Hello,

We make servo modules and small parts for hobby robots and model aircraft. Our customers keep asking for a servo-driven pan and tilt mount for a board camera, so that they can look round from the nose of a vehicle. We expect to sell 100,000 a year. We will mould, press or buy what is needed and assemble it on our own line.

The camera has a case 28 x 28 x 9.3 mm with no screw holes. Its M12 lens ends 28.2 mm from the case's back, and it weighs up to 20 g. Customers change cameras, so it should come out without tools. The mount goes on a flat deck with four M2 threads at 30.5 x 26.5 mm.

It should pan through 180 degrees, and tilt through 150, from straight down to 60 above level. A quarter turn of pan may take a quarter of a second. At any angle, loose leads aside, it must stay within 90 mm of the deck and 65 mm of the pan axis. Without the camera it may weigh 45 g. The vehicle supplies 4.8 V and 2.5 A for everything, camera included, with the usual three-pin headers at 2.54 mm.

We buy servos wherever the price is right that quarter. Within one size class, cases differ by up to half a millimetre in width and length, and the output splines differ too. The mount must accept that. Users strip gears, so a servo must be replaceable with a screwdriver. Use is in dry weather, with rough landings: it should flex, not crack.

The whole mount, servos included and camera excluded, should cost us no more than 3.80 euro.

Our works has presses, moulding machines, lathes, mills and sample printers. Around us are toolmakers, die casters, spring winders, platers and fastener dealers.

Regards,
Product management

# The design

## What the limits ask of the drives

The worst tilt load comes with the 20 g camera tipped part-way down, when its centre is level with the tilt axis. With its weight taken 25 mm from that axis, and 14 g of plate and servo within 10 mm, the torque is 9.81 x (0.020 x 0.025 + 0.014 x 0.010) = 0.006 N m. A 9 g micro servo stalls at 0.18 N m, and I estimate 0.06 N m for long running. Strength is not the problem. Space, mass, price and play are.

## Looking straight down past the pan servo

The lens ends 36.3 mm ahead of the tilt axis, so looking down it needs that much free depth. This decides the layout.

| Choice | Taken | Rejected | Why it loses |
|---|---|---|---|
| Drive | two 9 g servos | two standard servos of about 40 g | 80 g against a limit of 45 g |
| Tilt axis | ahead of the pan servo | above it | looking down, the lens must clear at least the frames round the servo, 21.8 mm up; looking 60 up, its rim is 40.5 mm above the axis: 21.8 + 36.3 + 40.5 = 99 mm high, limit 90 |
| Pan servo | shaft down, case turns | case fixed in the base, shaft up | the base then needs its own seat for the servo, whose tabs lie 17.2 mm up; a turning case is held by the tilt frames, which are needed anyway |
| Yoke | two frames, closed sideways | one-piece U | the tilt shaft ends 17.1 mm from the middle and the wall's inner face is at 14.7; the head can shift only 1.6 mm, so the U must be sprung open |

With the case turning, the frames that carry the tilt pivots also hold the pan servo. The price is that the pan lead moves too.

The tilt axis lies 17.4 mm ahead of the pan axis and 38.6 mm above the deck. The tilt servo's lower tab swings at a radius of 11.6 mm. A pan servo with full bottom corners comes within 12.2 mm of the axis, a gap of 0.6 mm. Moved 1 mm back, the axis would make these strike; notched corners give more room.

Looking down, the lens passes 22.4 mm from the pan axis and only 2.3 mm above the deck, below the top of the 3 mm base plate. A plate centred on the pan axis would have its rounded corners at 23.1 mm, in the way. Set 4 mm back, its front corners are at 20.2 mm.

## Servos that serve as bearings

The cost aim rules out separate bearings and gears. Each servo drives its joint directly, and the pan servo's own bush carries the yoke. The overturning moment is 9.81 x (0.020 x 0.042 + 0.014 x 0.027) = 0.012 N m at rest. What the bush bears in a landing is not known, and belongs in the landing test; its play shows at the lens.

Splines differ between makers, so I use the horns that come with each servo. The pan horn has four arms. They lie in a cross-shaped pocket 4.2 mm wide in the base, with a screw in each arm 6.5 mm from the axis. At stall each arm takes 0.18 / (4 x 0.0065) = 7 N.

The tilt horn has one arm, in a recess on the outside of the horn frame. Its outer screw, 10.5 mm out, would see 0.18 / 0.0105 = 17 N if it alone held the stall torque; the inner screw shares it, and the recess wall, about 0.3 mm from the arm, is the last stop.

## A yoke that grips any maker's case

Each frame forms half of a seat 12.6 mm wide. Crush ribs 0.5 mm high on each side close it to 11.6 mm, so cases from 11.8 to 12.6 mm are gripped while the seam still shuts. The yoke's width therefore does not depend on the servo. The tabs lie in a groove 33 mm long, and no screw passes through them.

Two 1.7 x 12 mm screws join the frames. Their heads sit 7 mm from the seam, which leaves 5 mm of screw in the horn frame, plus 1.5 mm in a spigot that locates the other frame.

On the far side of the tilt joint, an ear of the camera plate runs on a 4.3 mm pin moulded on the pin frame, in a 4.6 mm bore. The ear stands 0.6 mm off the pin's collar. The servo shaft fixes the head sideways, so the pin must not.

## Holding a case with no screw holes

Two hooks 14 mm wide and 1 mm thick hold the camera between two lips. On entry each barb gives way by 1.3 mm, 9.4 mm from the plate: strain 1.5 x 1 x 1.3 / 9.4² = 2.2 %. ABS is often held to about 1.8 %, while dry PA6 allows about 4 %. This, and the rough landings, settle the material. The undersides of the barbs slope at 35 degrees and press the camera home.

## Four mouldings and their tools

At 100,000 a year, moulding spreads the tool cost thinly and puts pockets, ribs, pin and hooks into the shot.

| Piece | Material | Process | What the process asks |
|---|---|---|---|
| Base | PA6 | injection moulded | drawn along the pan axis |
| Horn frame, pin frame | PA6 | injection moulded | drawn along the tilt axis, no slides |
| Camera plate | PA6 | injection moulded | slots under the barbs for core blades; side cores for cross holes |
| Horns | nylon | supplied with the servos | arms cut to length |
| Servos, screws, nuts, ties | - | bought | standard sizes |

The frames' side walls and the camera plate are 1.8 mm thick, and draft is mostly 0.6 degrees. Only the camera plate needs side cores, which keeps tooling cost down.

## Leads over two joints

All leads run outside. The tilt lead hangs in a loop under its pivot, with 39 mm free where about 35 mm is needed at 60 degrees up. The camera's lead is gripped by a clip on the plate, which spares its plug. A twist tie squeezed between pan servo and pin frame anchors both on the yoke. Spare length is folded for delivery and let out to the vehicle in use.

## Assembly and changing a servo

1. Set both servos to mid-travel. Screw the pan horn into the base, press in the pan servo, and drive its centre screw from below.
2. Press the pin frame onto the servo.
3. Screw the tilt servo to the camera plate, and the tilt horn to the horn frame.
4. Bring the head in 1.55 mm off to the side and push its ear onto the pin. The 1.6 mm beside the servo's bottom allows this.
5. With the head tipped about 15 degrees down, the middle of its travel, press on the horn frame, drive the two frame screws and the tilt centre screw, snap in the camera and tie the leads.

Service runs backwards. The nuts behind the tilt servo's tabs lie in seats, so no spanner is needed. The pan servo's centre screw is reached only with the base off the deck. Each spare servo is sold with both its horns cut to length and a new pair of frames. A new pan servo goes into the new frames, and the tilt horn is screwed over to them; for a new tilt servo the old frames stay.

## Check

| Target | Verdict |
|---|---|
| Pan 180, tilt 150 degrees | pan met only by servos that turn the full 180, which the purchase specification must demand; tilt met, as its 30 degrees to spare, 15 each way, exceed half a spline tooth, 8.6; the pan servo passes 0.3 mm above the base's ring, and the tilt servo's tab 0.6 mm from the pan servo, or 0.3 mm with tabs 32.3 mm long |
| 20 g camera | met; 0.006 of 0.06 N m |
| Quarter turn in 0.25 s | to be tested; 90 / 500 = 0.18 s at full speed, which leaves 0.07 s to start and stop |
| 90 mm high, 65 mm radius | met; 79 mm looking 60 up, 58 mm looking part-way down |
| 45 g without camera | met by estimate; base 5 + yoke 18 + head 14 = 37 g |
| 4.8 V, 2.5 A, three-pin headers | current and headers met, 2 x 1 + 0.1 = 2.1 A with both servos stalled; a 5 V camera on 4.8 V is to be tested |
| Deck threads | met; 30.5 x 26.5 mm |
| Servo cases and splines vary | cases met, up to 12.6 x 23 mm in both places; splines met by each servo's own horns, but whether another make's arms and holes suit the pocket and recess is to be tested |
| Camera out without tools | met by the hooks; repeated use to be tested, as about 0.6 x 4 = 2.4 % is usual for it, little above their 2.2 %; if they tire, they must be thinner |
| Servo changed with a screwdriver | met with the spares that we sell, if another make's horns pass the test above; missed with another make bought elsewhere, whose horn must first be cut to length. Product management has yet to say whether spares from us alone will do; if not, the base's ring and the tilt horn's recess must be enlarged for uncut arms, and the crush ribs replaced by springy ones that grip another case in the old frames. Our spares come with both horns already cut, and with new frames: in the old ones, after a 12.6 mm case, one of 12.1 mm would have about 12.6 - 12.1 = 0.5 mm of play, and one 22.5 mm long after 23 mm as much lengthwise. New ribs close the seat to 11.6 mm and are crushed by 12.1 - 11.6 = 0.5 mm in all, and the end ribs are new too, so the spare is held as in a new mount. The grip of ribs already crushed, which hold the same pan servo again after a change of tilt servo, is to be tested |
| Dry use, rough landings | no seals needed; landings to be tested |
| 3.80 euro | not shown, as not costed; direct drive, supplied horns and slide-free frame tools serve it, but bought parts, moulding, assembly and the share of the tools must be added up before release |

Weak spots that remain:

- Play in the servo gears and bushes reaches the picture, and there is no brake when power is off.
- Servo tabs longer than 32.3 mm are ruled out: they leave less than 0.3 mm beside a pan servo with full corners.
- Pan uses the servo's whole travel. The horn fits its pocket four ways, which still leaves the centre up to an eighth of a spline tooth, 2.1 degrees, off straight ahead.
- There are no stops on the bracket; the controller must limit travel, or the lens can strike the base past straight down. This stays open: if customers' controllers cannot do it, the yoke needs stops.
- The camera keeps the hooks spread by 0.5 mm, and nylon creeps, so their pressure will fade. The barbs still overlap the case.
- Anything on the deck taller than 2.3 mm in the lens's path will be hit.

design.py (build123d, millimetres) builds the pieces and their assembly, and ends with product, the parts list, where each made piece names the folder of its shop programs. Its other words: bodies: what moves as one, the first standing still; joins: how the copies of a body hold; joints: a tree, each at 0 in the pose drawn; cables: drawn only; order: each copy with the way it comes from, and how far; show: about six seconds of the product at work; stands: false if it is held, hung or bolted down; mounted: what a wall, door or bench holds; in_place: wound, tied or threaded where it sits; carries: the load of its use; yearly: how many are made in a year; spec: the ratings, loads, sizes and flows of such a product; drives: what moves each axis; tools: tool points with their payload. Part 1 of 2:

FILE: design.py
"""Two-axis pan-tilt camera mount: four nylon mouldings, two 9 g servos with their horns, and a board camera."""
import functools
import math

from build123d import *


BASE_TURN = 8  # the base's long side against the yoke
TILT = 3  # the lens above level
PAN_TRAVEL, TILT_TRAVEL = 180, 150
TILT_UP = 60  # the tilt runs from straight down to this far above level, as the horn is set on its spline

# Moulding
DRAFT = 0.6
SLOPE = math.tan(math.radians(DRAFT))
ROOT_R, LEAD_IN = 0.4, 0.3  # where a wall stands on another; on seats, pins and pockets
MARK_D, MARK_DEPTH = 4.4, 0.1  # ejector pin marks

# Micro servo, 9 g class (23 x 12.2 x 29 seat); heights from its bottom
SERVO_L, SERVO_W, SERVO_H = 22.6, 12.2, 23.2
SHAFT_OFFSET = 5.4  # from the middle of the case
SERVO_END = SERVO_L / 2 - SHAFT_OFFSET  # from the shaft to the end that the lead leaves
COVER_H, CASE_WALL = 5, 1
TAB_Z, TAB_T, TAB_SPAN, TAB_W, TAB_R, TAB_PITCH = 17.2, 2.5, 31.6, 11.8, 1, 28
DIMPLE_D, DIMPLE_PITCH = 1.8, 7.2  # on both faces of each tab
TOWER_D, TOWER_Z, IDLER_D, IDLER_X = 11.6, 27.2, 5.4, -6.5
LEAD_Z, CORE_D = 3.3, 1.1
SPLINE_D, SPLINE_ROOT, SPLINE_TEETH, SPLINE_TOP = 4.8, 4.3, 21, 30.2  # micro servo spline, 21 teeth
CENTRE_PILOT, CENTRE_DEPTH = 1.6, 5.5  # the shaft's hole for the centre screw
# Its inside: a 9:47, 10:38, 8:32, 7:23 train (261:1) on the output axis and one pin
MOTOR_X, MOTOR_D, MOTOR_FLATS, MOTOR_L, POT, POT_H, POT_SHAFT = -11.4, 10, 8, 12, 9, 5, 1.4
GEARS = (  # x, diameter, from, to; the teeth are left off
    (MOTOR_X, 1.9, 17.4, 18.9),
    (IDLER_X, 8.4, 17.6, 18.5), (IDLER_X, 3.5, 18.5, 20.1),
    (0, 9.9, 19, 19.9), (0, 3.5, 19.9, 22),
    (IDLER_X, 9.9, 20.5, 21.7), (IDLER_X, 3.2, 21.7, 25.9),
)
OUTPUT_GEAR_D, OUTPUT_GEAR_Z = 9.5, 22.7

# Horns, as they come with the servos, with their arms cut to length
HUB_D, HORN_RECESS_D = 7, 4.4
ARM_T = 2
SPLINE_GRIP, SPLINE_TIGHT = 2.6, 0.03  # the splined socket's depth, and how far it is under the shaft's size
HORN_FLOOR, HORN_WEB = 1.6, 0.9  # from the shaft's end to the outer face; web under the centre screw's head
HORN_HOLE_D, HORN_HOLES = 0.9, (4.5, 6.5, 8.5, 10.5)
ARM_L, ARM_ROOT_W, ARM_TIP_W = 12.4, 5.4, 3.9
CROSS_W, CROSS_LONG, CROSS_SHORT = 4, 10.2, 8.4
CROSS_SCREW_R, ARM_SCREWS = HORN_HOLES[1], HORN_HOLES[1::2]

# Screws: diameter, length, head diameter, head height
FRAME_SCREW = (1.7, 12, 3.2, 1.4)
HORN_SCREW = (1.2, 3.5, 2.3, 1)
TAB_SCREW = (2, 8, 3.5, 1.3)  # JIS B1111 M2
CENTRE_SCREW = (2, 5, 3.5, 1.3)  # forms its own thread, as the frame and horn screws do, which locks it
M2_CLEAR, HORN_SCREW_CLEAR, HORN_SCREW_BORE = 2.2, 1.5, 2.7
HORN_SEAT = 1  # plastic under a horn screw's head
NUT_AF, NUT_H = 4, 1.6  # ISO 4032 M2

# Base
BASE_L, BASE_W, BASE_T, BASE_R, BASE_OFFSET = 36, 32, 3, 2.5, 4
MOUNT_X, MOUNT_Y, MOUNT_BORE, MOUNT_DEPTH = 30.5, 26.5, 4, 1.5  # four M2 screws into the vehicle
RING_D, RING_WALL, RING_TOP = 23.4, 1, 11
POCKET_W, POCKET_R, POCKET_WALL, POCKET_H = CROSS_W + 0.2, 2.5, 1.2, 2.6
BASE_MARK_R = 7.4
UNDER_DEPTH, DRIVER_HOLE = BASE_T - HORN_SEAT, 4.4  # counterbores and driver hole in the underside

# Yoke: x forward from the pan axis, y up from its underside, z outward from the middle of the seam
YOKE_Z = 13
CRADLE_L, CRADLE_H, CRADLE_HALF, CRADLE_R = 35, 8.8, 9.6, 1.8
CRADLE_X = -5.2
FRONT, REAR = CRADLE_X + CRADLE_L / 2, CRADLE_X - CRADLE_L / 2
END_BEVEL, END_H, TAIL_Y, KINK_Y = 2.6, 7.6, 8.9, 10.5
SHELF_Y, SHELF_OUT, CREASE_Y = 6.8, 12.4, 11
WALL_IN, WALL_T, INNER_CREASE_Y = 14.7, 1.8, 12
WALL_OUT = WALL_IN + WALL_T
TILT_X, TILT_Y = 17.4, 25.6  # the tilt servo's lower tab passes the pan servo even with a span of 32.3
BOSS_R, CROWN_R, CROWN_L, RAKE, NECK_R = 5, 3.3, 12, 37.6, 1.8
WINDOW_X, WINDOW_Y, WINDOW_TOP, STRUT_W = 7.2, 11.9, 21.3, 5.2
RIB_PITCH, RIB_T, RIB_FOOT = 14.5, 1.4, 3.9
JOIN_PITCH, JOIN_Y = 29.4, 6.6  # the two frame screws, which draw the seam shut
JOIN_BORE, JOIN_SEAT, JOIN_CLEAR, JOIN_PILOT, JOIN_DEPTH = 3.5, 7, 1.9, 1.3, 6
SPIGOT_D, SPIGOT_H, SPIGOT_PLAY = 2.6, 1.5, 0.06  # round each screw, on the horn frame; they locate the pin frame
SEAT_L, SEAT_W, GROOVE_L, GROOVE_H, CORED_Z = 23.2, 12.6, 33, TAB_T + 0.2, 7.9
SEAT_X = SERVO_END - SEAT_L / 2  # the servo lies at the seat's front end, whatever its length
# Crush ribs, drawn as moulded, grip any case from 11.8 to 12.6 wide, and push it to the front and its tabs to the top of their groove
SIDE_RIB, END_RIB, TAB_RIB, CRUSH_W, SIDE_RIB_PITCH = 0.5, 0.9, 0.4, 0.8, 18
SPARE_GROOVE_Y, SPARE_GROOVE_H, SPARE_GROOVE_L = 6.4, 1.6, 25.4  # for shorter, thinner tabs
RIM_H, RIM_WALL, RECESS_R, RECESS_TIP_R, HUB_HOLE = 2.2, 0.75, 3.7, 2.2, HUB_D + 0.2
RIM_TOP = WALL_OUT + RIM_H  # the arm horn lies flush with it
SINK_DEPTH = RIM_TOP - ARM_T - HORN_SEAT - WALL_IN  # for the horn screws' heads
PIVOT_D, PIVOT_PLAY, COLLAR_D, COLLAR_H = 4.6, 0.3, 6.8, 0.3
END_PLAY, PIVOT_GRIP = 0.6, 1.5  # the ear stands off the collar by more than servo, horn and mouldings stray; the pin's length in the ear
FRAME_MARKS = ((9.7, 18), (2.2, 23.6))

# Camera, 28 x 28 board type, with an M12 x 0.5 lens; lengths from its back
CAMERA, CAMERA_T, CAMERA_R, FRONT_EDGE_R, BACK_EDGE_R = 28, 9.3, 1.5, 1, 0.4
BEZEL_D, BEZEL_T = 23.6, 0.5
FLANGE_D, FLANGE_T, HOLDER_D, HOLDER_END = 20, 0.9, 14.6, 19.5
LENS_THREAD, LENS_START, LENS_D, LENS_HEAD, LENS_END = 12, 12, 13.2, 4.2, 28.2
GLASS_D, GLASS_T, GLASS_Z = 8, 1.5, 25.6  # front element
LOCK_D, LOCK_T, LOCK_NOTCHES = 15.4, 2.1, 20
BOARD_Z, BOARD_T = 3.6, 1
PLUG_W, PLUG_H, PLUG_T, PLUG_X, PLUG_Z = 4.5, 2.8, 2.6, -9.5, 1.7  # 1.25 mm three-way plug under the camera

# Camera plate: x across from the yoke's seam, y up and z forward from the tilt axis
PLATE_W, PLATE_TOP, PLATE_R = 36, 28.2, 8
SHOULDER_Y, TONGUE_W, TONGUE_END = 1.2, 25, -8.5
PLATE_BACK, PLATE_T = 6.3, 1.8
PLATE_FRONT = PLATE_BACK + PLATE_T
EAR_IN, EAR_T, EAR_R, EAR_TOP = WALL_OUT + COLLAR_H + END_PLAY, 1.8, 4.3, 15.2
PLATE_X = EAR_IN + EAR_T - PLATE_W / 2
LENS_Y = 11.6
CAMERA_PLAY, ROOT_PLAY = 0.2, 0.2  # between the lips; beside each hook's root
# The hooks are drawn free. They lean in, and the camera spreads each by PINCH at its barb, whose sloped underside draws the camera home
PINCH, HOOK_GAP, BARB_SLOPE = 0.5, 0.1, 35
CLIP_W, CLIP_T, HOOK, HOOK_L, SLOT_W, SLOT_L = 14, 1, 0.9, 2.8, 2.6, 15.4
HOOK_X = CAMERA / 2 + HOOK_GAP - PINCH  # the inner face, where the barb begins
HOOK_LEAN = CAMERA / 2 + ROOT_PLAY - HOOK_X
BARB_RISE = HOOK * math.tan(math.radians(BARB_SLOPE))
HOOK_H = CAMERA_T - FRONT_EDGE_R + (FRONT_EDGE_R - (FRONT_EDGE_R + HOOK_GAP) * math.sin(math.radians(BARB_SLOPE))) / math.cos(math.radians(BARB_SLOPE))  # the spread barb lies on the camera's edge
LIP_T, LIP_H, TOP_LIP_W, LOW_LIP_W, LOW_LIP_X = 1.3, 2.8, 14.6, 6.5, -1.5
POST_T, POST_R, POST_TOP, POST_KNEE = 2.8, 2.2, 26.4, 3
NUT_SEAT, NUT_PLAY, NUT_SHOULDER = 1, 0.05, 1.1  # a seat in each post keeps its nut from turning
CAMERA_LEAD_D, LEAD_PINCH = 0.9, 0.3  # each of three cores; the clip's barbs close to this much under the lead's width
NOTCH_X, NOTCH_W, NOTCH_L = 10, 3.4, 3.6  # lead clip
NOTCH_MOUTH = 3 * CAMERA_LEAD_D - LEAD_PINCH
PRONG_Y, PRONG_W, PRONG_T, PRONG_H, PRONG_HOOK, PRONG_LEAD = -6, 2, 1.1, 2.8, (NOTCH_W - NOTCH_MOUTH) / 2, 1.2

# Servo lead socket, three ways at 2.54 mm
SOCKET_L, SOCKET_W, SOCKET_T, SOCKET_PITCH = 14, 7.9, 2.6, 2.54
CONTACT, CONTACT_L, LATCH_X, LATCH_L = 1.6, 10, 7.6, 2.4

# Each lead's spare length is folded to a bow, whose layers pass through a twist tie
PAN_TIE, PAN_LAYERS, PAN_TIE_W = (-13.6, -5, 42), 5, 5.7
BOW_TURN = -26  # the pan lead's bow points at the horn frame, where the tilt servo passes it
# The lower tie binds the tilt lead and the camera's lead side by side. It is drawn as squeezed between the pan servo and the pin frame, where it anchors both on the yoke
TILT_TIE, TILT_LAYERS, TILT_TIE_W = (-7, (SERVO_W / 2 + WALL_IN) / 2, 29), 4, WALL_IN - SERVO_W / 2
TILT_LANE, CAMERA_LANE = TILT_TIE[1] + 1.5 * CAMERA_LEAD_D + 0.1, TILT_TIE[1] - 1.5 * CORE_D - 0.1
TILT_FOLDS, CAMERA_FOLDS = ((-9.8, 0.6), (8.5, 2.2)), ((-7.4, -0.5), (7.9, 1.4))  # the middles of the rear and front folds, along and above the tie
LAYER, LEAD_ROLL, FOLD_STEPS = CORE_D + 0.1, 20, 14
WIRE_D, WIRE_TURNS, WIRE_PITCH = 1, 4, 1.1

# The stack along each shaft
PAN_SERVO_Z = BASE_T + HORN_FLOOR + SPLINE_TOP
GROOVE_Y = PAN_SERVO_Z - YOKE_Z - TAB_Z - GROOVE_H / 2  # the yoke lies on the tabs
TILT_SERVO_Y = SPLINE_TOP + HORN_FLOOR - RIM_TOP
POST_X = TILT_SERVO_Y - TAB_Z
NUT_X = POST_X + POST_T - NUT_SEAT
POSTS_Y = (SHAFT_OFFSET + TAB_PITCH / 2, SHAFT_OFFSET - TAB_PITCH / 2)
TILT_Z = YOKE_Z + TILT_Y

UP = (Align.CENTER, Align.CENTER, Align.MIN)
DOWN = (Align.CENTER, Align.CENTER, Align.MAX)


def tangent(centre, radius, point, side):
    """Where a line from a point touches a circle; side is 1 or -1."""
    ray = Vector(point) - Vector(centre)
    touch = Vector(centre) + ray.normalized().rotate(Axis.Z, side * math.degrees(math.acos(radius / ray.length))) * radius
    return touch.X, touch.Y


def teardrop(big, small, length):
    """A circle at the origin and a smaller one at -length, joined by their tangents."""
    s = (big - small) / length
    c = math.sqrt(1 - s * s)
    with BuildSketch() as outline:
        with BuildLine():
            head = ThreePointArc((-big * s, -big * c), (big, 0), (-big * s, big * c))
            tail = ThreePointArc((-length - small * s, small * c), (-length - small, 0), (-length - small * s, -small * c))
            Line(head @ 1, tail @ 0)
            Line(tail @ 1, head @ 0)
        make_face()
    return outline.sketch


def disc(d):
    with BuildSketch() as outline:
        Circle(d / 2)
    return outline.sketch


def spline(under=0.0):
    with BuildSketch() as outline:
        radii = (SPLINE_D - under) / 2, (SPLINE_ROOT - under) / 2
        Polygon(*[Vector(radii[k % 2], 0).rotate(Axis.Z, k * 180 / SPLINE_TEETH) for k in range(2 * SPLINE_TEETH)], align=None)
    return outline.sketch


def sunk(outline, top, depth):
    """A pocket with draft: the outline is its mouth at the height top."""
    with BuildPart() as pocket:
        extrude(outline, amount=depth, taper=DRAFT)
        mirror(about=Plane.XY.offset(top / 2), mode=Mode.REPLACE)
    return pocket.part


def prism(plane, points, reach):
    """A polygon on a plane, drawn out by reach to both sides."""
    with BuildPart() as bar:
        with BuildSketch(plane):
            Polygon(*points, align=None)
        extrude(amount=reach, both=True)
    return bar.part


def corner(outline, x, y):
    return outline.vertices().sort_by_distance((x, y, 0))[0]


# ---------------------------------------------------------------- base


def cross(width, radius):
    with BuildSketch() as outline:
        Rectangle(RING_D + 2, width)
        Rectangle(width, RING_D + 2)
        fillet(outline.vertices().sort_by_distance((0, 0, 0))[:4], radius)
    return outline.sketch


def pocket_ribs():
    with BuildPart() as ribs:
        with BuildSketch(Plane.XY.offset(BASE_T)):
            add(cross(POCKET_W + 2 * POCKET_WALL, POCKET_R - POCKET_WALL))
            add(cross(POCKET_W, POCKET_R), mode=Mode.SUBTRACT)
        extrude(amount=POCKET_H, taper=DRAFT)
        chamfer(ribs.edges().group_by(Axis.Z)[-1], LEAD_IN)
        Cylinder(RING_D / 2 - RING_WALL / 2, RING_TOP, align=UP, mode=Mode.INTERSECT)
    return ribs.part


def base_underside():
    """Counterbores for the four horn screws."""
    with BuildPart() as bores:
        with BuildSketch():
            with PolarLocations(CROSS_SCREW_R, 4):
                Circle(HORN_SCREW_BORE / 2)
        extrude(amount=UNDER_DEPTH, taper=DRAFT)
    return bores.part


def make_base():
    with BuildPart() as base:
        with BuildSketch():
            with Locations((-BASE_OFFSET, 0)):
                RectangleRounded(BASE_L, BASE_W, BASE_R)
        extrude(amount=BASE_T, taper=1)
        fillet(base.edges().group_by(Axis.Z)[-1], 0.5)
        # ring round the servo's gear tower
        outer, inner, lean = RING_D / 2, RING_D / 2 - RING_WALL, (RING_TOP - BASE_T) * SLOPE
        with BuildSketch(Plane.XZ) as wall:
            Polygon((inner - lean, BASE_T), (outer, BASE_T), (outer - lean, RING_TOP), (inner, RING_TOP), align=None)
            chamfer(corner(wall, inner, RING_TOP), LEAD_IN)
        revolve(axis=Axis.Z)
        fillet(base.edges().filter_by(GeomType.CIRCLE).sort_by(SortBy.RADIUS)[-1], ROOT_R)
        # ribs that form the horn's pocket
        add(pocket_ribs())
        with Locations((0, 0, BASE_T)):
            with PolarLocations(BASE_MARK_R, 4, start_angle=45):
                Cylinder(MARK_D / 2 - 0.5, MARK_DEPTH, align=DOWN, mode=Mode.SUBTRACT)
            Hole(DRIVER_HOLE / 2)
            with PolarLocations(CROSS_SCREW_R, 4):
                Hole(HORN_SCREW_CLEAR / 2)
        add(base_underside(), mode=Mode.SUBTRACT)
        # mounting holes
        with Locations((-BASE_OFFSET, 0, 0)):
            with GridLocations(MOUNT_X, MOUNT_Y, 2, 2):
                add(sunk(disc(MOUNT_BORE), BASE_T, MOUNT_DEPTH), mode=Mode.SUBTRACT)
                Hole(M2_CLEAR / 2, depth=BASE_T)
    return base.part


# ---------------------------------------------------------------- yoke


def rake_x(y, inset=0.0):
    """Where the frame's raked rear edge, or a line inset from it, passes the height y."""
    a = math.radians(RAKE)
    return TILT_X - CROWN_L - (CROWN_R - inset - (y - TILT_Y) * math.cos(a)) / math.sin(a)


@functools.cache
def yoke_room():
    """The open space above the cradle and inside the wall."""
    flat, far = CRADLE_L / 2 - END_BEVEL, 2 * CRADLE_L
    low = 2 * END_H - CRADLE_H
    floor = [(-far, low), (-flat - 2 * END_BEVEL, low), (-flat, CRADLE_H), (flat, CRADLE_H), (flat + 2 * END_BEVEL, low), (far, low)]
    with BuildPart() as room:
        with BuildSketch():
            with Locations((CRADLE_X, 0)):
                Polygon(*floor, (far, far), (-far, far), align=None)
        extrude(amount=WALL_OUT, taper=DRAFT)
        add(prism(Plane.YZ, [(0, 0), (far, 0), (far, WALL_IN), (INNER_CREASE_Y, WALL_IN), (0, WALL_IN - INNER_CREASE_Y)], 2 * far), mode=Mode.INTERSECT)
    return room.part


def crush_rib(x, y, toward, high):
    """A sharp rib on a wall of the seat. It rises from nothing at the seam to its height at the seat's floor."""
    with BuildPart() as rib:
        for z, rise in ((0, -0.1), (SEAT_W / 2, high)):
            with BuildSketch(Plane((x, y, z), x_dir=toward, z_dir=(0, 0, 1))):
                Polygon((rise, 0), (rise - 2 * high, CRUSH_W), (rise - 2 * high, -CRUSH_W), align=None)
        loft()
    return rib.part


@functools.cache
def servo_seat():
    """Half of the window for the pan servo, with its crush ribs, and two grooves that run on along the side."""
    depth = SEAT_W / 2
    with BuildPart() as seat:
        with BuildSketch():
            with Locations((SEAT_X, CRADLE_H / 2)):
                Rectangle(SEAT_L + 2 * depth * SLOPE, CRADLE_H + 4)
            with Locations((-SHAFT_OFFSET, GROOVE_Y)):
                Rectangle(GROOVE_L, GROOVE_H + 2 * depth * SLOPE)
            with Locations((CRADLE_X, SPARE_GROOVE_Y)):
                Rectangle(SPARE_GROOVE_L, SPARE_GROOVE_H)
        extrude(amount=depth, taper=DRAFT)
        # ribs on the side, near the case's stiff corners and above the tabs, in line with the frame screws; on the rear wall; and under both tabs
        for side in (1, -1):
            x = SEAT_X + side * SIDE_RIB_PITCH / 2
            add(prism(Plane.XZ.offset(-GROOVE_Y - CRADLE_H), [(x, depth - SIDE_RIB), (x + CRUSH_W / 2, depth), (x - CRUSH_W / 2, depth)], CRADLE_H), mode=Mode.SUBTRACT)
            add(crush_rib(-SHAFT_OFFSET + side * TAB_PITCH / 2, GROOVE_Y - GROOVE_H / 2, (0, 1, 0), TAB_RIB), mode=Mode.SUBTRACT)
        for y in ((GROOVE_Y - GROOVE_H / 2) / 2, (SPARE_GROOVE_Y + SPARE_GROOVE_H / 2 + CRADLE_H) / 2):
            add(crush_rib(SEAT_X - SEAT_L / 2, y, (1, 0, 0), END_RIB), mode=Mode.SUBTRACT)
        with BuildSketch(Plane.XY.offset(depth - SIDE_RIB)):
            for y, high in ((GROOVE_Y, GROOVE_H), (SPARE_GROOVE_Y, SPARE_GROOVE_H - 2 * depth * SLOPE)):
                with Locations((SEAT_X, y)):
                    Rectangle(SEAT_L, high)
        extrude(amount=CORED_Z - depth + SIDE_RIB, taper=DRAFT)
        with BuildSketch():  # lead-in
            with Locations((SEAT_X, CRADLE_H / 2)):
                Rectangle(SEAT_L + 2 * (depth * SLOPE + LEAD_IN), CRADLE_H + 4)
        extrude(amount=2 * LEAD_IN, taper=45)
    return seat.part


def join_places(z=0):
    return [(CRADLE_X + side * JOIN_PITCH / 2, JOIN_Y, z) for side in (1, -1)]


def yoke_hollows():
    """What both frames lose from their inner side."""
    with BuildPart() as hollows:
        add(yoke_room())
        add(servo_seat())
        with Locations(*[(x, y, WALL_IN) for x, y in FRAME_MARKS]):
            Cylinder(MARK_D / 2, MARK_DEPTH, align=UP)
    return hollows.part


@functools.cache
def half_yoke():
    """The outside that both frames share: half a cradle, a shelf on two ribs, and the wall with its window."""
    neck = TILT_Y - BOSS_R
    crown = TILT_Y + CROWN_R * math.cos(math.radians(RAKE))
    with BuildPart() as frame:
        with BuildSketch() as side:
            Polygon((REAR, 0), (FRONT, 0), (FRONT, neck), (TILT_X, neck), (TILT_X, TILT_Y), (rake_x(crown), crown), (rake_x(KINK_Y), KINK_Y), (REAR, TAIL_Y), align=None)
            with Locations((TILT_X, TILT_Y)):
                add(teardrop(BOSS_R, CROWN_R, CROWN_L))
            fillet(side.vertices().group_by(Axis.Y)[0], CRADLE_R)
            fillet(corner(side, FRONT, neck), NECK_R)
        extrude(amount=WALL_OUT, taper=DRAFT)
        fillet(frame.edges().group_by(Axis.Z)[-1], 0.4)
        # the wall steps out from the cradle over a shelf and a slope
        add(prism(Plane.YZ, [(-1, CRADLE_HALF), (SHELF_Y, CRADLE_HALF), (SHELF_Y + 0.1, SHELF_OUT), (CREASE_Y, WALL_OUT), (CREASE_Y, WALL_OUT + 1), (-1, WALL_OUT + 1)], CRADLE_L), mode=Mode.SUBTRACT)
        fillet(frame.edges().sort_by_distance((CRADLE_X, SHELF_Y, CRADLE_HALF))[0], ROOT_R)
        for x in (CRADLE_X - RIB_PITCH / 2, CRADLE_X + RIB_PITCH / 2):
            add(prism(Plane.YZ.offset(x), [(RIB_FOOT, CRADLE_HALF), (SHELF_Y + 0.1, CRADLE_HALF), (SHELF_Y + 0.1, SHELF_OUT)], RIB_T / 2))
        with BuildSketch(mode=Mode.PRIVATE) as window:
            tip = rake_x(WINDOW_Y, STRUT_W), WINDOW_Y
            Polygon(tip, (WINDOW_X, WINDOW_Y), (WINDOW_X, WINDOW_TOP), (rake_x(WINDOW_TOP, STRUT_W), WINDOW_TOP), align=None)
            fillet(window.vertices(), 1.2)
        add(sunk(window.sketch, WALL_OUT, WALL_T), mode=Mode.SUBTRACT)
        fillet(frame.faces().sort_by(Axis.Z)[-1].inner_wires()[0].edges(), 0.3)
    return frame.part


def spigots():
    with BuildPart() as pegs:
        with Locations(*join_places()):
            Cone(SPIGOT_D / 2 - SPIGOT_H * SLOPE, SPIGOT_D / 2, SPIGOT_H, align=DOWN)
        chamfer(pegs.edges().group_by(Axis.Z)[0], LEAD_IN)
    return pegs.part


def horn_frame_outside():
    with BuildPart() as frame:
        add(half_yoke())
        add(spigots())
        # rim and recess for the arm horn, and the hole for its hub
        with BuildSketch(Plane.XY.offset(WALL_OUT)):
            with Locations((TILT_X, TILT_Y)):
                add(teardrop(RECESS_R + RIM_WALL, RECESS_TIP_R + RIM_WALL, CROWN_L))
        extrude(amount=RIM_H, taper=DRAFT)
        with Locations((TILT_X, TILT_Y)):
            add(sunk(teardrop(RECESS_R, RECESS_TIP_R, CROWN_L), RIM_TOP, ARM_T), mode=Mode.SUBTRACT)
            add(sunk(disc(HUB_HOLE), RIM_TOP - ARM_T, RIM_TOP - ARM_T - WALL_IN), mode=Mode.SUBTRACT)
        chamfer(frame.edges().group_by(Axis.Z)[-1], 0.15)
        with Locations(*[(TILT_X - r, TILT_Y, WALL_OUT) for r in ARM_SCREWS]):
            Hole(HORN_SCREW_CLEAR / 2, depth=WALL_T)
    return frame.part


def horn_frame_inside():
    with BuildPart() as hollows:
        add(yoke_hollows())
        # pilots for the frame screws, through the spigots
        deep = SPIGOT_H + JOIN_DEPTH
        with Locations(*join_places(-SPIGOT_H)):
            Cone(JOIN_PILOT / 2 + SLOPE * deep / 2, JOIN_PILOT / 2 - SLOPE * deep / 2, deep, align=UP)
        # sinks for the horn screws' heads
        with Locations(*[(TILT_X - r, TILT_Y, WALL_IN) for r in ARM_SCREWS]):
            Cone(HORN_SCREW_BORE / 2 + 0.05, HORN_SCREW_BORE / 2, SINK_DEPTH, align=UP)
    return hollows.part


def make_horn_frame():
    with BuildPart() as frame:
        add(horn_frame_outside())
        add(horn_frame_inside(), mode=Mode.SUBTRACT)
    return frame.part


def pin_frame_outside():
    with BuildPart() as frame:
        add(half_yoke())
        # pivot pin on its thrust collar
        with Locations((TILT_X, TILT_Y, WALL_OUT)):
            Cone(COLLAR_D / 2, COLLAR_D / 2 - 0.1, COLLAR_H, align=UP)
            Cylinder((PIVOT_D - PIVOT_PLAY) / 2, EAR_IN + PIVOT_GRIP - WALL_OUT, align=UP)
        chamfer(frame.edges().group_by(Axis.Z)[-1], LEAD_IN)
        # counterbores for the frame screws
        with Locations(*join_places()):
            add(sunk(disc(JOIN_BORE), WALL_IN, WALL_IN - JOIN_SEAT), mode=Mode.SUBTRACT)
    return frame.part


def pin_frame_inside():
    with BuildPart() as hollows:
        add(yoke_hollows())
        # holes for the frame screws, and sockets for the spigots
        with Locations(*join_places()):
            Cone(JOIN_CLEAR / 2 + SLOPE * JOIN_SEAT, JOIN_CLEAR / 2, JOIN_SEAT, align=UP)
            Cone((SPIGOT_D + SPIGOT_PLAY) / 2, (SPIGOT_D + SPIGOT_PLAY) / 2 - SPIGOT_H * SLOPE, SPIGOT_H + LEAD_IN, align=UP)
    return hollows.part


def make_pin_frame():
    with BuildPart() as frame:
        add(pin_frame_outside())
        add(pin_frame_inside(), mode=Mode.SUBTRACT)
        mirror(about=Plane.XY, mode=Mode.REPLACE)
    return frame.part


# ---------------------------------------------------------------- camera plate


def slab(x, thick):
    """The drafted thickness of a lug that stands back from the plate, from x to x + thick at its root."""
    lean = 2 * PLATE_BACK * SLOPE
    return prism(Plane.XZ, [(x, PLATE_BACK), (x + lean, -PLATE_BACK), (x + thick - lean, -PLATE_BACK), (x + thick, PLATE_BACK)], PLATE_W)


def lug(x, thick, y, radius, low, high, knee=0):
    """A lug behind the plate: round about its hole at the height y, and from low to high at its root. It keeps its full width as far as knee."""
    feet = [(low, PLATE_BACK), (high, PLATE_BACK)]
    if knee:
        feet.insert(0, (y - radius + knee * SLOPE, knee))
    with BuildPart() as part:
        with BuildSketch(Plane.YZ.offset(x)):
            with BuildLine():
                ends = tangent((y, 0), radius, feet[0], 1), tangent((y, 0), radius, feet[-1], -1)
                Polyline(ends[1], *feet[::-1], ends[0])
                ThreePointArc(ends[0], (y, -radius), ends[1])
            make_face()
        extrude(amount=thick)
        add(slab(x, thick), mode=Mode.INTERSECT)
    return part.part


def hook(x, side, y, wide, thick, high, barb, lead, lean, rise):
    """A springy arm on the plate's front, which leans in by lean. At high its inner face is at x, and its barb points toward -side and climbs by rise."""
    root, catch, tip = PLATE_BACK, PLATE_FRONT + high, PLATE_FRONT + high + lead
    back, outer = lean * (catch - root) / high, thick - lead * SLOPE
    section = [(back, root), (back + thick, root), (thick, catch), (outer, tip), (outer - 0.5, tip), (0.01 - barb, catch + rise + 0.2), (-barb, catch + rise), (0, catch)]
    taper = (tip - root) * SLOPE
    with BuildPart() as arm:
        add(prism(Plane.XZ.offset(-y), [(x + side * u, z) for u, z in section][::side], wide))
        add(prism(Plane.YZ.offset(x), [(y - wide / 2, root), (y + wide / 2, root), (y + wide / 2 - taper, tip), (y - wide / 2 + taper, tip)], 2 * thick + barb), mode=Mode.INTERSECT)
    return arm.part


def hook_room(x, side, y, wide, long, high, barb, lean, rise):
    """The slot beside an arm's root, carried up to the underside of its barb."""
    root, catch, top = PLATE_BACK, PLATE_FRONT + high, PLATE_FRONT + high + rise
    back, taper = lean * (catch - root) / high, (top - root) * math.tan(math.radians(3))
    section = [(back - wide, root), (back, root), (0, catch), (-barb, top), (back - wide + taper, top)]
    with BuildPart() as room:
        add(prism(Plane.XZ.offset(-y), [(x + side * u, z) for u, z in section][::side], long))
        add(prism(Plane.YZ.offset(x), [(y - long / 2, root), (y + long / 2, root), (y + long / 2 - taper, top), (y - long / 2 + taper, top)], 2 * wide), mode=Mode.INTERSECT)
    return room.part


def barb_rooms():
    """The slots under the two camera hooks, and the notch under the barbs of the lead clip."""
    with BuildPart() as rooms:
        for side in (1, -1):
            add(hook_room(PLATE_X + side * HOOK_X, side, LENS_Y, SLOT_W, SLOT_L, HOOK_H, HOOK, HOOK_LEAN, BARB_RISE))
            add(hook_room(NOTCH_X + side * NOTCH_W / 2, side, PRONG_Y, NOTCH_W / 2 + 0.5, NOTCH_L, PRONG_H, PRONG_HOOK, PRONG_H * SLOPE, 0))
        with BuildSketch(Plane.XY.offset(PLATE_BACK)):
            with Locations((NOTCH_X, TONGUE_END)):
                Rectangle(NOTCH_MOUTH, 2 * (PRONG_Y - TONGUE_END))
        extrude(amount=PLATE_T + 0.5, taper=3)
    return rooms.part


def nut_seats():
    """Three sides of a hexagon in the inner face of each post, open toward the post's tip."""
    flat, lean = NUT_AF / 2 + NUT_PLAY, math.tan(math.radians(30))
    side = [(2 * NUT_AF, -NUT_AF), (2 * NUT_AF, NUT_SHOULDER), ((2 * flat - NUT_SHOULDER) * lean, NUT_SHOULDER), (flat * lean, flat)]
    with BuildPart() as seats:
        with BuildSketch(Plane.YZ.offset(NUT_X)):
            with Locations(*[(y, 0) for y in POSTS_Y]):
                Polygon(*side, *[(-y, z) for y, z in side[::-1]], align=None)
        extrude(amount=NUT_SEAT)
    return seats.part


def plate_mark():
    with BuildPart() as mark:
        with Locations((PLATE_X + 11, PLATE_TOP - 6, PLATE_BACK)):
            Cylinder(MARK_D / 2, MARK_DEPTH, align=UP)
    return mark.part


def make_camera_plate():
    with BuildPart() as plate:
        with BuildSketch(Plane.XY.offset(PLATE_BACK)) as outline:
            with Locations((PLATE_X, SHOULDER_Y)):
                Rectangle(PLATE_W, PLATE_TOP - SHOULDER_Y, align=(Align.CENTER, Align.MIN))
                Rectangle(TONGUE_W, SHOULDER_Y - TONGUE_END, align=(Align.CENTER, Align.MAX))
            fillet(outline.vertices().group_by(Axis.Y)[-1], PLATE_R)
            fillet(outline.vertices().group_by(Axis.Y)[0], 0.8)
        extrude(amount=PLATE_T)
        draft(plate.faces().filter_by(Plane.XY, reverse=True), Plane.XY.offset(PLATE_BACK), DRAFT)
        fillet(plate.edges().group_by(Axis.Z)[-1].filter_by_position(Axis.Y, SHOULDER_Y + 1, PLATE_TOP + 1), 0.4)
        # camera hooks and the lead clip
        for side in (1, -1):
            add(hook(PLATE_X + side * HOOK_X, side, LENS_Y, CLIP_W, CLIP_T, HOOK_H, HOOK, HOOK_L, HOOK_LEAN, BARB_RISE))
            add(hook(NOTCH_X + side * NOTCH_W / 2, side, PRONG_Y, PRONG_W, PRONG_T, PRONG_H, PRONG_HOOK, PRONG_LEAD, PRONG_H * SLOPE, 0))
            fillet(plate.edges().sort_by_distance((PLATE_X + side * (HOOK_X + HOOK_LEAN + CLIP_T), LENS_Y, PLATE_FRONT))[0], 2 * ROOT_R)
        add(barb_rooms(), mode=Mode.SUBTRACT)
        # lips above and below the camera
        with BuildSketch(Plane.XY.offset(PLATE_FRONT)):
            for x, side, wide in ((PLATE_X, 1, TOP_LIP_W), (LOW_LIP_X, -1, LOW_LIP_W)):
                with Locations((x, LENS_Y + side * (CAMERA + CAMERA_PLAY + LIP_T) / 2)):
                    Rectangle(wide, LIP_T)
        extrude(amount=LIP_H, taper=DRAFT)
        fillet(plate.edges().filter_by(Axis.X).filter_by_position(Axis.Z, PLATE_FRONT + LIP_H - 0.01, PLATE_FRONT + LIP_H + 0.01).filter_by(lambda e: e.length > LOW_LIP_W - 1), 0.4)
        # pivot ear and servo posts
        add(lug(EAR_IN, EAR_T, 0, EAR_R, SHOULDER_Y, EAR_TOP))
        add(lug(POST_X, POST_T, POSTS_Y[0], POST_R, POSTS_Y[0] - POST_R - 0.2, POST_TOP))
        add(lug(POST_X, POST_T, POSTS_Y[1], POST_R, TONGUE_END, POSTS_Y[1] + POST_R + 0.2, POST_KNEE))
        roots = [(POST_X + POST_T, y, PLATE_BACK) for y in (POSTS_Y[0], TONGUE_END + 1)]
        fillet([plate.edges().sort_by_distance(root)[0] for root in roots], 2 * ROOT_R)
        add(nut_seats(), mode=Mode.SUBTRACT)
        with Locations(Plane.YZ.offset(EAR_IN)):
            Cylinder(PIVOT_D / 2, EAR_T, align=UP, mode=Mode.SUBTRACT)
        with Locations(Plane.YZ.offset(POST_X)):
            with Locations(*[(y, 0) for y in POSTS_Y]):
                Cylinder(M2_CLEAR / 2, POST_T, align=UP, mode=Mode.SUBTRACT)
        add(plate_mark(), mode=Mode.SUBTRACT)
    return plate.part


# ---------------------------------------------------------------- bought parts


def horn(arms, holes):
    """Arms on a splined hub; z = 0 is the outer face."""
    hub = HORN_FLOOR + SPLINE_GRIP
    with BuildPart() as part:
        extrude(arms, amount=ARM_T, taper=DRAFT)
        Cone(HUB_D / 2, HUB_D / 2 - hub * SLOPE, hub, align=UP)
        chamfer(part.edges().group_by(Axis.Z)[-1], LEAD_IN)
        with BuildSketch(Plane.XY.offset(HORN_FLOOR)):
            add(spline(SPLINE_TIGHT))
        extrude(amount=SPLINE_GRIP, mode=Mode.SUBTRACT)
        with Locations((0, 0, hub)):
            Cone(SPLINE_ROOT / 2 - 0.05, SPLINE_D / 2 + 0.1, 0.4, align=DOWN, mode=Mode.SUBTRACT)
        Cone(HORN_RECESS_D / 2, HORN_RECESS_D / 2 - 0.1, HORN_FLOOR - HORN_WEB, align=UP, mode=Mode.SUBTRACT)
        Hole(M2_CLEAR / 2)
        with Locations(*holes):
            Hole(HORN_HOLE_D / 2)
    return part.part


def make_arm_horn():
    with BuildSketch() as arm:
        Polygon((-ARM_L, -ARM_TIP_W / 2), (0, -ARM_ROOT_W / 2), (0, ARM_ROOT_W / 2), (-ARM_L, ARM_TIP_W / 2), align=None)
        fillet(arm.vertices().group_by(Axis.X)[0], 0.6)
    return horn(arm.sketch, [(-r, 0) for r in HORN_HOLES])


def make_cross_horn():
    with BuildSketch() as arms:
        RectangleRounded(2 * CROSS_LONG, CROSS_W, 0.6)
        SlotOverall(2 * CROSS_SHORT, CROSS_W, rotation=90)
    return horn(arms.sketch, [(s * r, 0) for s in (1, -1) for r in HORN_HOLES[:3]] + [(0, s * r) for s in (1, -1) for r in HORN_HOLES[:2]])


def make_servo_case():
    """The servo's fixed part. The shaft is the z axis, and z = 0 the bottom."""
    # the three case mouldings, their screws, the motor, the board and the idler gears are one solid
    with BuildPart() as case:
        with BuildSketch():
            with Locations((-SHAFT_OFFSET, 0)):
                RectangleRounded(SERVO_L, SERVO_W, 0.8)
        extrude(amount=SERVO_H)
        chamfer(case.edges().group_by(Axis.Z)[-1], 0.6)
        fillet(case.edges().group_by(Axis.Z)[0], 0.4)
        # seams of the bottom cover and the top case
        for z in (COVER_H, TAB_Z - 0.2):
            with BuildSketch(Plane.XY.offset(z)):
                with Locations((-SHAFT_OFFSET, 0)):
                    RectangleRounded(SERVO_L + 1, SERVO_W + 1, 1)
                    RectangleRounded(SERVO_L - 0.3, SERVO_W - 0.3, 0.65, mode=Mode.SUBTRACT)
            extrude(amount=0.2, mode=Mode.SUBTRACT)
        # slotted tabs
        with BuildSketch(Plane.XY.offset(TAB_Z)):
            with Locations((-SHAFT_OFFSET, 0)):
                RectangleRounded(TAB_SPAN, TAB_W, TAB_R)
                with GridLocations(TAB_PITCH, 0, 2, 1):
                    Circle(M2_CLEAR / 2, mode=Mode.SUBTRACT)
                with GridLocations(TAB_SPAN, 0, 2, 1):
                    Rectangle(TAB_SPAN - TAB_PITCH, 1.1, mode=Mode.SUBTRACT)
        extrude(amount=TAB_T)
        with Locations((-SHAFT_OFFSET, 0, TAB_Z), (-SHAFT_OFFSET, 0, TAB_Z + TAB_T)):
            with GridLocations(TAB_PITCH - DIMPLE_D / 2, DIMPLE_PITCH, 2, 2):
                Cylinder(DIMPLE_D / 2, 2 * MARK_DEPTH, mode=Mode.SUBTRACT)
        # gear tower, idler boss and the pad over the motor
        with BuildSketch(Plane.XY.offset(SERVO_H - 0.5)):
            Circle(TOWER_D / 2)
            with Locations((IDLER_X / 2, 0)):
                SlotCenterToCenter(-IDLER_X, IDLER_D)
        extrude(amount=TOWER_Z - SERVO_H + 0.5)
        fillet(case.edges().group_by(Axis.Z)[-1], 0.4)
        with Locations((IDLER_X, 0, TOWER_Z)):
            Cone(1.1, 0.8, 0.2, align=UP)
        with BuildSketch(Plane.XY.offset(SERVO_H)):
            with Locations((SERVO_END - SERVO_L + 3.7, 0)):
                RectangleRounded(5.6, SERVO_W - 2, 0.5)
        extrude(amount=0.25, taper=40)
        # four case screws in corner notches, a dimple, and the lead's slot
        with Locations((-SHAFT_OFFSET, 0)):
            Cylinder(1, 0.2, align=UP, mode=Mode.SUBTRACT)
            with GridLocations(SERVO_L - 2, SERVO_W - 2, 2, 2):
                Box(2.8, 2.8, 1.6, align=UP, mode=Mode.SUBTRACT)
            with Locations((0, 0, 1.6)):
                with GridLocations(SERVO_L - 2.4, SERVO_W - 2.4, 2, 2):
                    Cone(0.8, 1, 0.6, align=DOWN)
                    with Locations((0, 0, -0.6)):
                        Box(1.1, 0.3, 0.3, align=UP, mode=Mode.SUBTRACT)
                        Box(0.3, 1.1, 0.3, align=UP, mode=Mode.SUBTRACT)
        with Locations((SERVO_END, 0, LEAD_Z)):
            Box(3 * CASE_WALL, 3 * CORE_D + 0.5, CORE_D + 1, mode=Mode.SUBTRACT)
        # the motor room and the gear room, with a deck between them
        deck = TAB_Z - CASE_WALL
        for low, high in ((CASE_WALL, deck), (TAB_Z, SERVO_H - CASE_WALL)):
            with BuildSketch(Plane.XY.offset(low)):
                with Locations((-SHAFT_OFFSET, 0)):
                    Rectangle(SERVO_L - 2 * CASE_WALL - 0.4, SERVO_W - 2 * CASE_WALL)
                    with GridLocations(SERVO_L - 2.4, SERVO_W - 2.4, 2, 2):
                        Circle(2.2 if low < deck else 1.2, mode=Mode.SUBTRACT)
            extrude(amount=high - low, mode=Mode.SUBTRACT)
        with BuildSketch(Plane.XY.offset(SERVO_H - CASE_WALL)):
            Circle(TOWER_D / 2 - 0.8)
            with Locations((IDLER_X / 2, 0)):
                SlotCenterToCenter(-IDLER_X, IDLER_D - 1.6)
        extrude(amount=TOWER_Z - SERVO_H, mode=Mode.SUBTRACT)
        # driver board with its chip, motor, potentiometer, pin and gears
        with Locations((-SHAFT_OFFSET, 0, 2)):
            Box(SERVO_L - 7, SERVO_W - 1, 0.8, align=UP)
        with Locations((-1, 0, 2.8)):
            Box(4.9, 3.9, 1.5, align=UP)
        with BuildSketch(Plane.XY.offset(deck)):
            with Locations((MOTOR_X, 0)):
                Circle(MOTOR_D / 2)
                Rectangle(MOTOR_FLATS, MOTOR_D - 0.4, mode=Mode.INTERSECT)
        extrude(amount=-MOTOR_L)
        with Locations((0, 0, deck)):
            Cylinder(POT / 2, POT_H, align=DOWN)
        for x, d, low, high in (*GEARS, (MOTOR_X, 1, deck, TAB_Z + 1), (IDLER_X, 1.2, deck, TOWER_Z)):
            with Locations((x, 0, low)):
                Cylinder(d / 2, high - low, align=UP)
        with Locations((0, 0, TOWER_Z)):
            Cylinder(SPLINE_D / 2 + 0.03, CASE_WALL, align=DOWN, mode=Mode.SUBTRACT)
        with Locations((0, 0, deck - POT_H + 1)):
            Cylinder(POT_SHAFT / 2 + 0.03, SERVO_H - deck + POT_H, align=UP, mode=Mode.SUBTRACT)
    return case.part


def make_servo_output():
    """The servo's moving part: the splined shaft, its gear and the potentiometer's spindle."""
    with BuildPart() as shaft:
        with BuildSketch(Plane.XZ):
            foot, shoulder = TAB_Z - CASE_WALL - POT_H + 1, TOWER_Z - CASE_WALL - 0.05
            Polygon((0, foot), (POT_SHAFT / 2, foot), (POT_SHAFT / 2, OUTPUT_GEAR_Z), (OUTPUT_GEAR_D / 2, OUTPUT_GEAR_Z), (OUTPUT_GEAR_D / 2, shoulder),
                    (SPLINE_D / 2, shoulder), (SPLINE_D / 2, TOWER_Z), (0, TOWER_Z), align=None)
        revolve(axis=Axis.Z)
        with BuildSketch(Plane.XY.offset(TOWER_Z)):
            add(spline())
        extrude(amount=SPLINE_TOP - TOWER_Z)
        with BuildSketch(Plane.XZ):
            Polygon((SPLINE_D / 2 - LEAD_IN - 0.1, SPLINE_TOP), (SPLINE_D / 2 + 0.1, SPLINE_TOP - LEAD_IN - 0.2), (SPLINE_D / 2 + 0.1, SPLINE_TOP), align=None)
        revolve(axis=Axis.Z, mode=Mode.SUBTRACT)
        with Locations((0, 0, SPLINE_TOP)):
            Cylinder(CENTRE_PILOT / 2, CENTRE_DEPTH, align=DOWN, mode=Mode.SUBTRACT)
    return shaft.part


def make_camera():
    """The case with its lens holder. The lens axis is z, and z = 0 the back."""
    with BuildPart() as camera:
        with BuildSketch():
            RectangleRounded(CAMERA, CAMERA, CAMERA_R)
        extrude(amount=CAMERA_T)
        fillet(camera.edges().group_by(Axis.Z)[-1], FRONT_EDGE_R)
        fillet(camera.edges().group_by(Axis.Z)[0], BACK_EDGE_R)
        with Locations((0, 0, CAMERA_T)):
            Cone(BEZEL_D / 2, BEZEL_D / 2 - 0.2, BEZEL_T, align=UP)
            Cone(FLANGE_D / 2, FLANGE_D / 2 - 0.4, FLANGE_T, align=UP)
            Cylinder(HOLDER_D / 2, HOLDER_END - CAMERA_T, align=UP)
        chamfer(camera.edges().group_by(Axis.Z)[-1], 0.3)
        # a room behind and before the sensor board, and the sensor
        for low, high in ((CASE_WALL, BOARD_Z), (BOARD_Z + BOARD_T, CAMERA_T - CASE_WALL)):
            with Locations((0, 0, low)):
                Box(CAMERA - 2 * CASE_WALL, CAMERA - 2 * CASE_WALL, high - low, align=UP, mode=Mode.SUBTRACT)
        with Locations((0, 0, BOARD_Z + BOARD_T)):
            Box(8, 8, 1.2, align=UP)
        with Locations((0, 0, HOLDER_END)):
            Cylinder(LENS_THREAD / 2, HOLDER_END - CAMERA_T + CASE_WALL, align=DOWN, mode=Mode.SUBTRACT)
        with Locations((PLUG_X - PLATE_X, -CAMERA / 2, PLUG_Z)):
            Box(PLUG_W, 2 * CASE_WALL, PLUG_T, mode=Mode.SUBTRACT)
    return camera.part


def make_camera_plug():
    with BuildPart() as plug:
        Box(PLUG_W, PLUG_H + CASE_WALL, PLUG_T, align=(Align.CENTER, Align.MAX, Align.CENTER))
        chamfer(plug.edges().group_by(Axis.Y)[0], 0.2)
    return plug.part


def make_lens():
    with BuildPart() as lens:
        with Locations((0, 0, LENS_START)):
            Cylinder(LENS_THREAD / 2, LENS_END - LENS_START, align=UP)
        with Locations((0, 0, LENS_END)):
            Cylinder(LENS_D / 2, LENS_HEAD, align=DOWN)
        fillet(lens.edges().filter_by(GeomType.CIRCLE).filter_by(lambda e: e.radius > LENS_THREAD / 2 + 0.1), 0.4)
        with Locations((0, 0, LENS_END)):
            Cone(GLASS_D / 2 - 0.5, LENS_D / 2 - 1.2, 0.8, align=DOWN, mode=Mode.SUBTRACT)
        with Locations((0, 0, GLASS_Z)):
            Cylinder(GLASS_D / 2, GLASS_T, align=UP, mode=Mode.SUBTRACT)
        Hole(GLASS_D / 2 - 0.5, depth=LENS_END)
    return lens.part


def make_lens_glass():
    with BuildPart() as glass:
        with BuildSketch(Plane.XZ):
            with BuildLine():
                rim = Polyline((0, GLASS_T + 0.7), (0, 0), (GLASS_D / 2, 0), (GLASS_D / 2, GLASS_T), (GLASS_D / 2 - 0.5, GLASS_T))
                TangentArc(rim @ 0, rim @ 1, tangent=(1, 0))
            make_face()
        revolve(axis=Axis.Z)
    return glass.part


def make_lock_ring():
    with BuildPart() as ring:
        with BuildSketch():
            Circle(LOCK_D / 2)
            with PolarLocations(LOCK_D / 2 + 0.15, LOCK_NOTCHES):
                Circle(0.65, mode=Mode.SUBTRACT)
            Circle(LENS_THREAD / 2, mode=Mode.SUBTRACT)
        extrude(amount=LOCK_T)
    return ring.part


def make_screw(d, length, head_d, head_h, pointed=False):
    """A cross-recessed pan head screw."""
    tip = (0.1 * d, -length), (d / 2, 0.8 * d - length)
    with BuildPart() as screw:
        with BuildSketch(Plane.XZ) as half:
            Polygon((0, -length), *(tip if pointed else ((d / 2 - 0.25, -length), (d / 2, 0.25 - length))), (d / 2, 0), (head_d / 2, 0), (head_d / 2, head_h), (0, head_h), align=None)
            fillet(corner(half, head_d / 2, head_h), head_h / 2)
        revolve(axis=Axis.Z)
        for plane in (Plane.XZ, Plane.YZ):
            add(prism(plane, [(-0.3 * head_d, head_h), (-0.1 * head_d, 0.3 * head_h), (0.1 * head_d, 0.3 * head_h), (0.3 * head_d, head_h)], 0.07 * head_d), mode=Mode.SUBTRACT)
    return screw.part

def make_nut():
    with BuildPart() as nut:
        with BuildSketch():
            RegularPolygon(NUT_AF / 2, 6, major_radius=False)
            Circle(TAB_SCREW[0] / 2, mode=Mode.SUBTRACT)
        extrude(amount=NUT_H)
        with BuildSketch(Plane.XZ):
            Polygon((0, 0), (NUT_AF / 2, 0), (NUT_AF / 2 + 0.5, 0.4), (NUT_AF / 2 + 0.5, NUT_H - 0.4), (NUT_AF / 2, NUT_H), (0, NUT_H), align=None)
        revolve(axis=Axis.Z, mode=Mode.INTERSECT)
    return nut.part


def make_socket():
    """The housing of a lead's socket: the cores enter at x = 0 and the pins at the far end."""
    with BuildPart() as socket:
        Box(SOCKET_L, SOCKET_W, SOCKET_T, align=(Align.MIN, Align.CENTER, Align.CENTER))
        chamfer(socket.edges().filter_by(Axis.X).group_by(Axis.Z)[0], 0.6)  # the key
        with GridLocations(0, SOCKET_PITCH, 1, 3):
            Box(SOCKET_L - 1, CONTACT, CONTACT, align=(Align.MIN, Align.CENTER, Align.CENTER), mode=Mode.SUBTRACT)
            Box(SOCKET_L, 0.9, 0.9, align=(Align.MIN, Align.CENTER, Align.CENTER), mode=Mode.SUBTRACT)
            with Locations((LATCH_X + LATCH_L / 2, 0, 0)):
                Box(LATCH_L, CONTACT, SOCKET_T, align=UP, mode=Mode.SUBTRACT)
            with Locations((LATCH_X - 2, 0, SOCKET_T / 2)):
                Box(4, CONTACT, 0.15, align=DOWN, mode=Mode.SUBTRACT)
    return socket.part


def make_contact():
    with BuildPart() as contact:
        with Locations((SOCKET_L - 1, 0, 0)):
            Box(CONTACT_L, CONTACT, CONTACT, align=(Align.MAX, Align.CENTER, Align.CENTER))
            Box(6, 0.7, 0.7, align=(Align.MAX, Align.CENTER, Align.CENTER), mode=Mode.SUBTRACT)  # takes a 0.64 mm square pin
        with Locations((LATCH_X + LATCH_L / 2, 0, CONTACT / 2)):
            Wedge(LATCH_L, 0.4, CONTACT - 0.4, 0, 0.2, 1, CONTACT - 0.6, rotation=(90, 0, 0), align=(Align.CENTER, Align.MIN, Align.CENTER))  # barb
    return contact.part


def make_twist_tie(layers=PAN_LAYERS, width=PAN_TIE_W):
    """Coated wire wound round the layers of a bow, which run along x."""
    wide, high = (width - WIRE_D) / 2, (layers * LAYER + WIRE_D) / 2 + 0.1
    corners = [(1, 1), (-1, 1), (-1, -1), (1, -1)] * WIRE_TURNS + [(1, 1), (0, 1)]
    with BuildPart() as tie:
        with BuildLine() as path:
            FilletPolyline(*[(WIRE_PITCH * (k - 2 * WIRE_TURNS) / 4, wide * y, high * z) for k, (y, z) in enumerate(corners)], radius=1.1)
        with BuildSketch(Plane(path.line @ 0, z_dir=path.line % 0)):
            Circle(WIRE_D / 2)
        sweep()
    return tie.part


# ---------------------------------------------------------------- places

ON_BASE = Rot(0, 0, BASE_TURN)
ON_YOKE = Pos(0, 0, YOKE_Z) * Plane.XZ.location
ON_PLATE = Pos(TILT_X, 0, TILT_Z) * Rot(0, -TILT, 0) * Plane.YZ.location
ON_CAMERA = ON_PLATE * Pos(PLATE_X, LENS_Y, PLATE_FRONT)
FLIP = Rot(180, 0, 0)
PAN_SERVO = Pos(0, 0, PAN_SERVO_Z) * FLIP
TILT_SERVO = ON_PLATE * Plane((TILT_SERVO_Y, 0, 0), x_dir=(0, -1, 0), z_dir=(-1, 0, 0)).location
CROSS_HORN = ON_BASE * Pos(0, 0, BASE_T)
ARM_HORN = ON_YOKE * Pos(TILT_X, TILT_Y, RIM_TOP) * FLIP
SHAFT_ENDS = [place * Pos(0, 0, HORN_FLOOR) * FLIP for place in (CROSS_HORN, ARM_HORN)]
CAMERA_PLUG = ON_CAMERA * Pos(PLUG_X - PLATE_X, CASE_WALL - CAMERA / 2, PLUG_Z)
FORWARD = list(ON_PLATE.z_axis.direction)
AT_TABS = [TILT_SERVO * Pos(-y, 0, TAB_Z) for y in POSTS_Y]

PAN_BOW, TILT_BOW = Pos(*PAN_TIE) * Rot(0, 0, BOW_TURN), Pos(*TILT_TIE)

SOCKETS = [  # of the pan lead, the tilt lead and the camera's lead
    Plane((-23.2, -1.6, 37.1), x_dir=(-12, 0, -5), z_dir=(-5, -5, 12)).location,
    Plane((-9, TILT_LANE, 40), x_dir=(-1, 0, 0), z_dir=(0, 0, -1)).location,
    Plane((-23.8, 5.2, 38.2), x_dir=(-5, 8, -7), z_dir=(8, 5, 0)).location,
]


# ---------------------------------------------------------------- leads


def at(x, y, z, across=(0, 1, 0), place=Location(), body="yoke"):
    """A point of a flat lead's way, and the direction in which its cores lie side by side there."""
    point = (place * Pos(x, y, z)).position
    return body, point, ((place * Pos(x, y, z) * Pos(*across)).position - point).normalized()


def on_head(x, y, z, across=(1, 0, 0)):
    return at(x, y, z, across, ON_PLATE, "head")


def bow(place, layers, *way, roll=0):
    """A way through a bow: a pair is a point along and above the tie, a number the layer that passes the tie."""
    points, along = [], 1
    for step in way:
        if isinstance(step, tuple):
            along = step[0]
            points.append(at(along, 0, step[1], tuple(Vector(0, 1, 0).rotate(Axis.X, roll)), place))
        else:
            half = math.copysign(WIRE_TURNS * WIRE_PITCH / 2, along)
            points += [at(x, 0, (step - (layers + 1) / 2) * LAYER, place=place) for x in (half, -half)]
    return points


def double_bow(lane, layers, d, rear, front):
    """A way through the lower tie, with two folds about each of the points rear and front. The inner ones have a radius of three cores."""
    points, pitch = [], d + 0.1
    for centre, first, second in ((rear, 1, 4), (front, 4, 3), (rear, 3, 2), (front, 2, 5)):
        centre, side, radius = Vector(centre), math.copysign(1, centre[0]), 3 * d + pitch * (abs(first - second) - 1) / 2
        necks = []
        for layer, up in ((first, math.copysign(1, first - second)), (second, math.copysign(1, second - first))):
            mouth = Vector(side * WIRE_TURNS * WIRE_PITCH / 2, (layer - (layers + 1) / 2) * pitch)
            bend = ((mouth - centre).length ** 2 - radius ** 2) / (2 * (radius - up * (mouth - centre).Y))
            touch = centre + (mouth + Vector(0, up * bend) - centre) * (radius / (radius + bend))
            necks.append(Edge.make_tangent_arc(mouth, (side, 0), touch))
        fold = Wire([necks[0], Edge.make_three_point_arc(necks[0] @ 1, centre + Vector(side * radius, 0), necks[1] @ 1), necks[1]])
        points += [Vector(0, (necks[0] @ 0).Y), *fold.positions([k / FOLD_STEPS for k in range(FOLD_STEPS + 1)])]
    return [at(TILT_TIE[0] + p.X, lane, TILT_TIE[2] + p.Y) for p in points]


def turned_over(way):
    return [(body, point, -across) for body, point, across in way]


def lead(body, outlet, way, socket, colours, d=CORE_D):
    """The cores of a flat lead, from its outlet (x outward, y across) along the way to its socket's contacts."""
    cores = []
    for k, colour in enumerate(colours):
        side = k - (len(colours) - 1) / 2
        ends = [(socket * Pos(x, -side * SOCKET_PITCH, 0)).position for x in (0, SOCKET_L - 1 - CONTACT_L)]
        points = [(outlet * Pos(0, side * d, 0)).position, *[point + across * side * d for _, point, across in way], *ends]
        bends = [((b - a).normalized() + (c - b).normalized()).normalized() for a, b, c in zip(points, points[1:-2], points[2:])]
        headings = [outlet.x_axis.direction, *bends, *[socket.x_axis.direction] * 2]
        bodies = [body, *[point[0] for point in way], "yoke", "yoke"]
        cores.append({"d": d, "finish": colour, "through": [[b, [round(v, 2) for v in p], [round(v, 3) for v in h]] for b, p, h in zip(bodies, points, headings)]})
    return cores


LEAD_OUTLET = Pos(SERVO_END - 0.6, 0, LEAD_Z) * FLIP
LEAD_COLOURS = ("#8a4438 plastic", "#d02c22 plastic", "#ec8a2c plastic")  # ground, supply, signal
PAN_WAY = [  # under the tilt servo's sweep, up the near side, and twice round its bow
    at(7.3, 0, 30.2), at(7.7, -0.8, 26.6, (0.5, 1, 0)), at(8.2, -4.6, 23.6, (1, 0.2, 0)), at(7.4, -9.6, 25.2, (1, 0, 0)), at(6.4, -11.8, 30.5, (0.6, 0.8, 0)), at(6, -12.1, 37.5),
    at(2.8, -12.4, 42.4), at(-2.4, -12.4, 43.8, (0.1, 1, 0.2)), at(-7.6, -8.6, 43, (0.5, 1, 0.1)),
    *bow(PAN_BOW, PAN_LAYERS, 3, (-9, -1.4), (-12.4, -0.1), (-9.2, 2), 4, (8, 4.6), (15.6, 9), (20.2, 7), (17, 4), 2,
         (-9.6, -2.6), (-13.8, -0.1), (-9.6, 3.3), 5, (7.5, 5.9), (15.6, 10.3), (21.5, 7), (17.6, 2.8), 1, roll=LEAD_ROLL),
    at(-18.5, -2.6, 38.6, (0.2, 1, 0.1)),
]
# Both leads that cross the tilt joint hang free between the head and the lower tie. With the head right up, the tilt lead
# needs 35 of its 39 there, and the camera's lead 42 of its 47; with the head down, the surplus rises beside the pan servo.
TILT_WAY = [  # a loop that hangs under the pivot, back along the far side, round its bow and up to its socket
    on_head(9.8, -7.4, 0.2, (0.5, 0.15, 1)), on_head(10.1, -9.5, 1.3, (1, 0.35, 0.7)), on_head(10.5, -11.6, 2.9, (1, 0.1, 0.2)),
    *[on_head(10.7, y, z) for y, z in ((-14, 3.6), (-16.2, 2.6), (-17.1, 0.2), (-16.4, -2.3))],
    at(6, 11.4, 24.9), *[at(x, TILT_LANE, z) for x, z in ((1.5, 25.1), (-2.2, 26.5), (-4.6, 27.2))],
    *double_bow(TILT_LANE, TILT_LAYERS, CORE_D, *TILT_FOLDS)[:-FOLD_STEPS // 2], *[at(x, TILT_LANE, z) for x, z in ((3.6, 36.2), (0.5, 38.8), (-4, 39.9))],
]
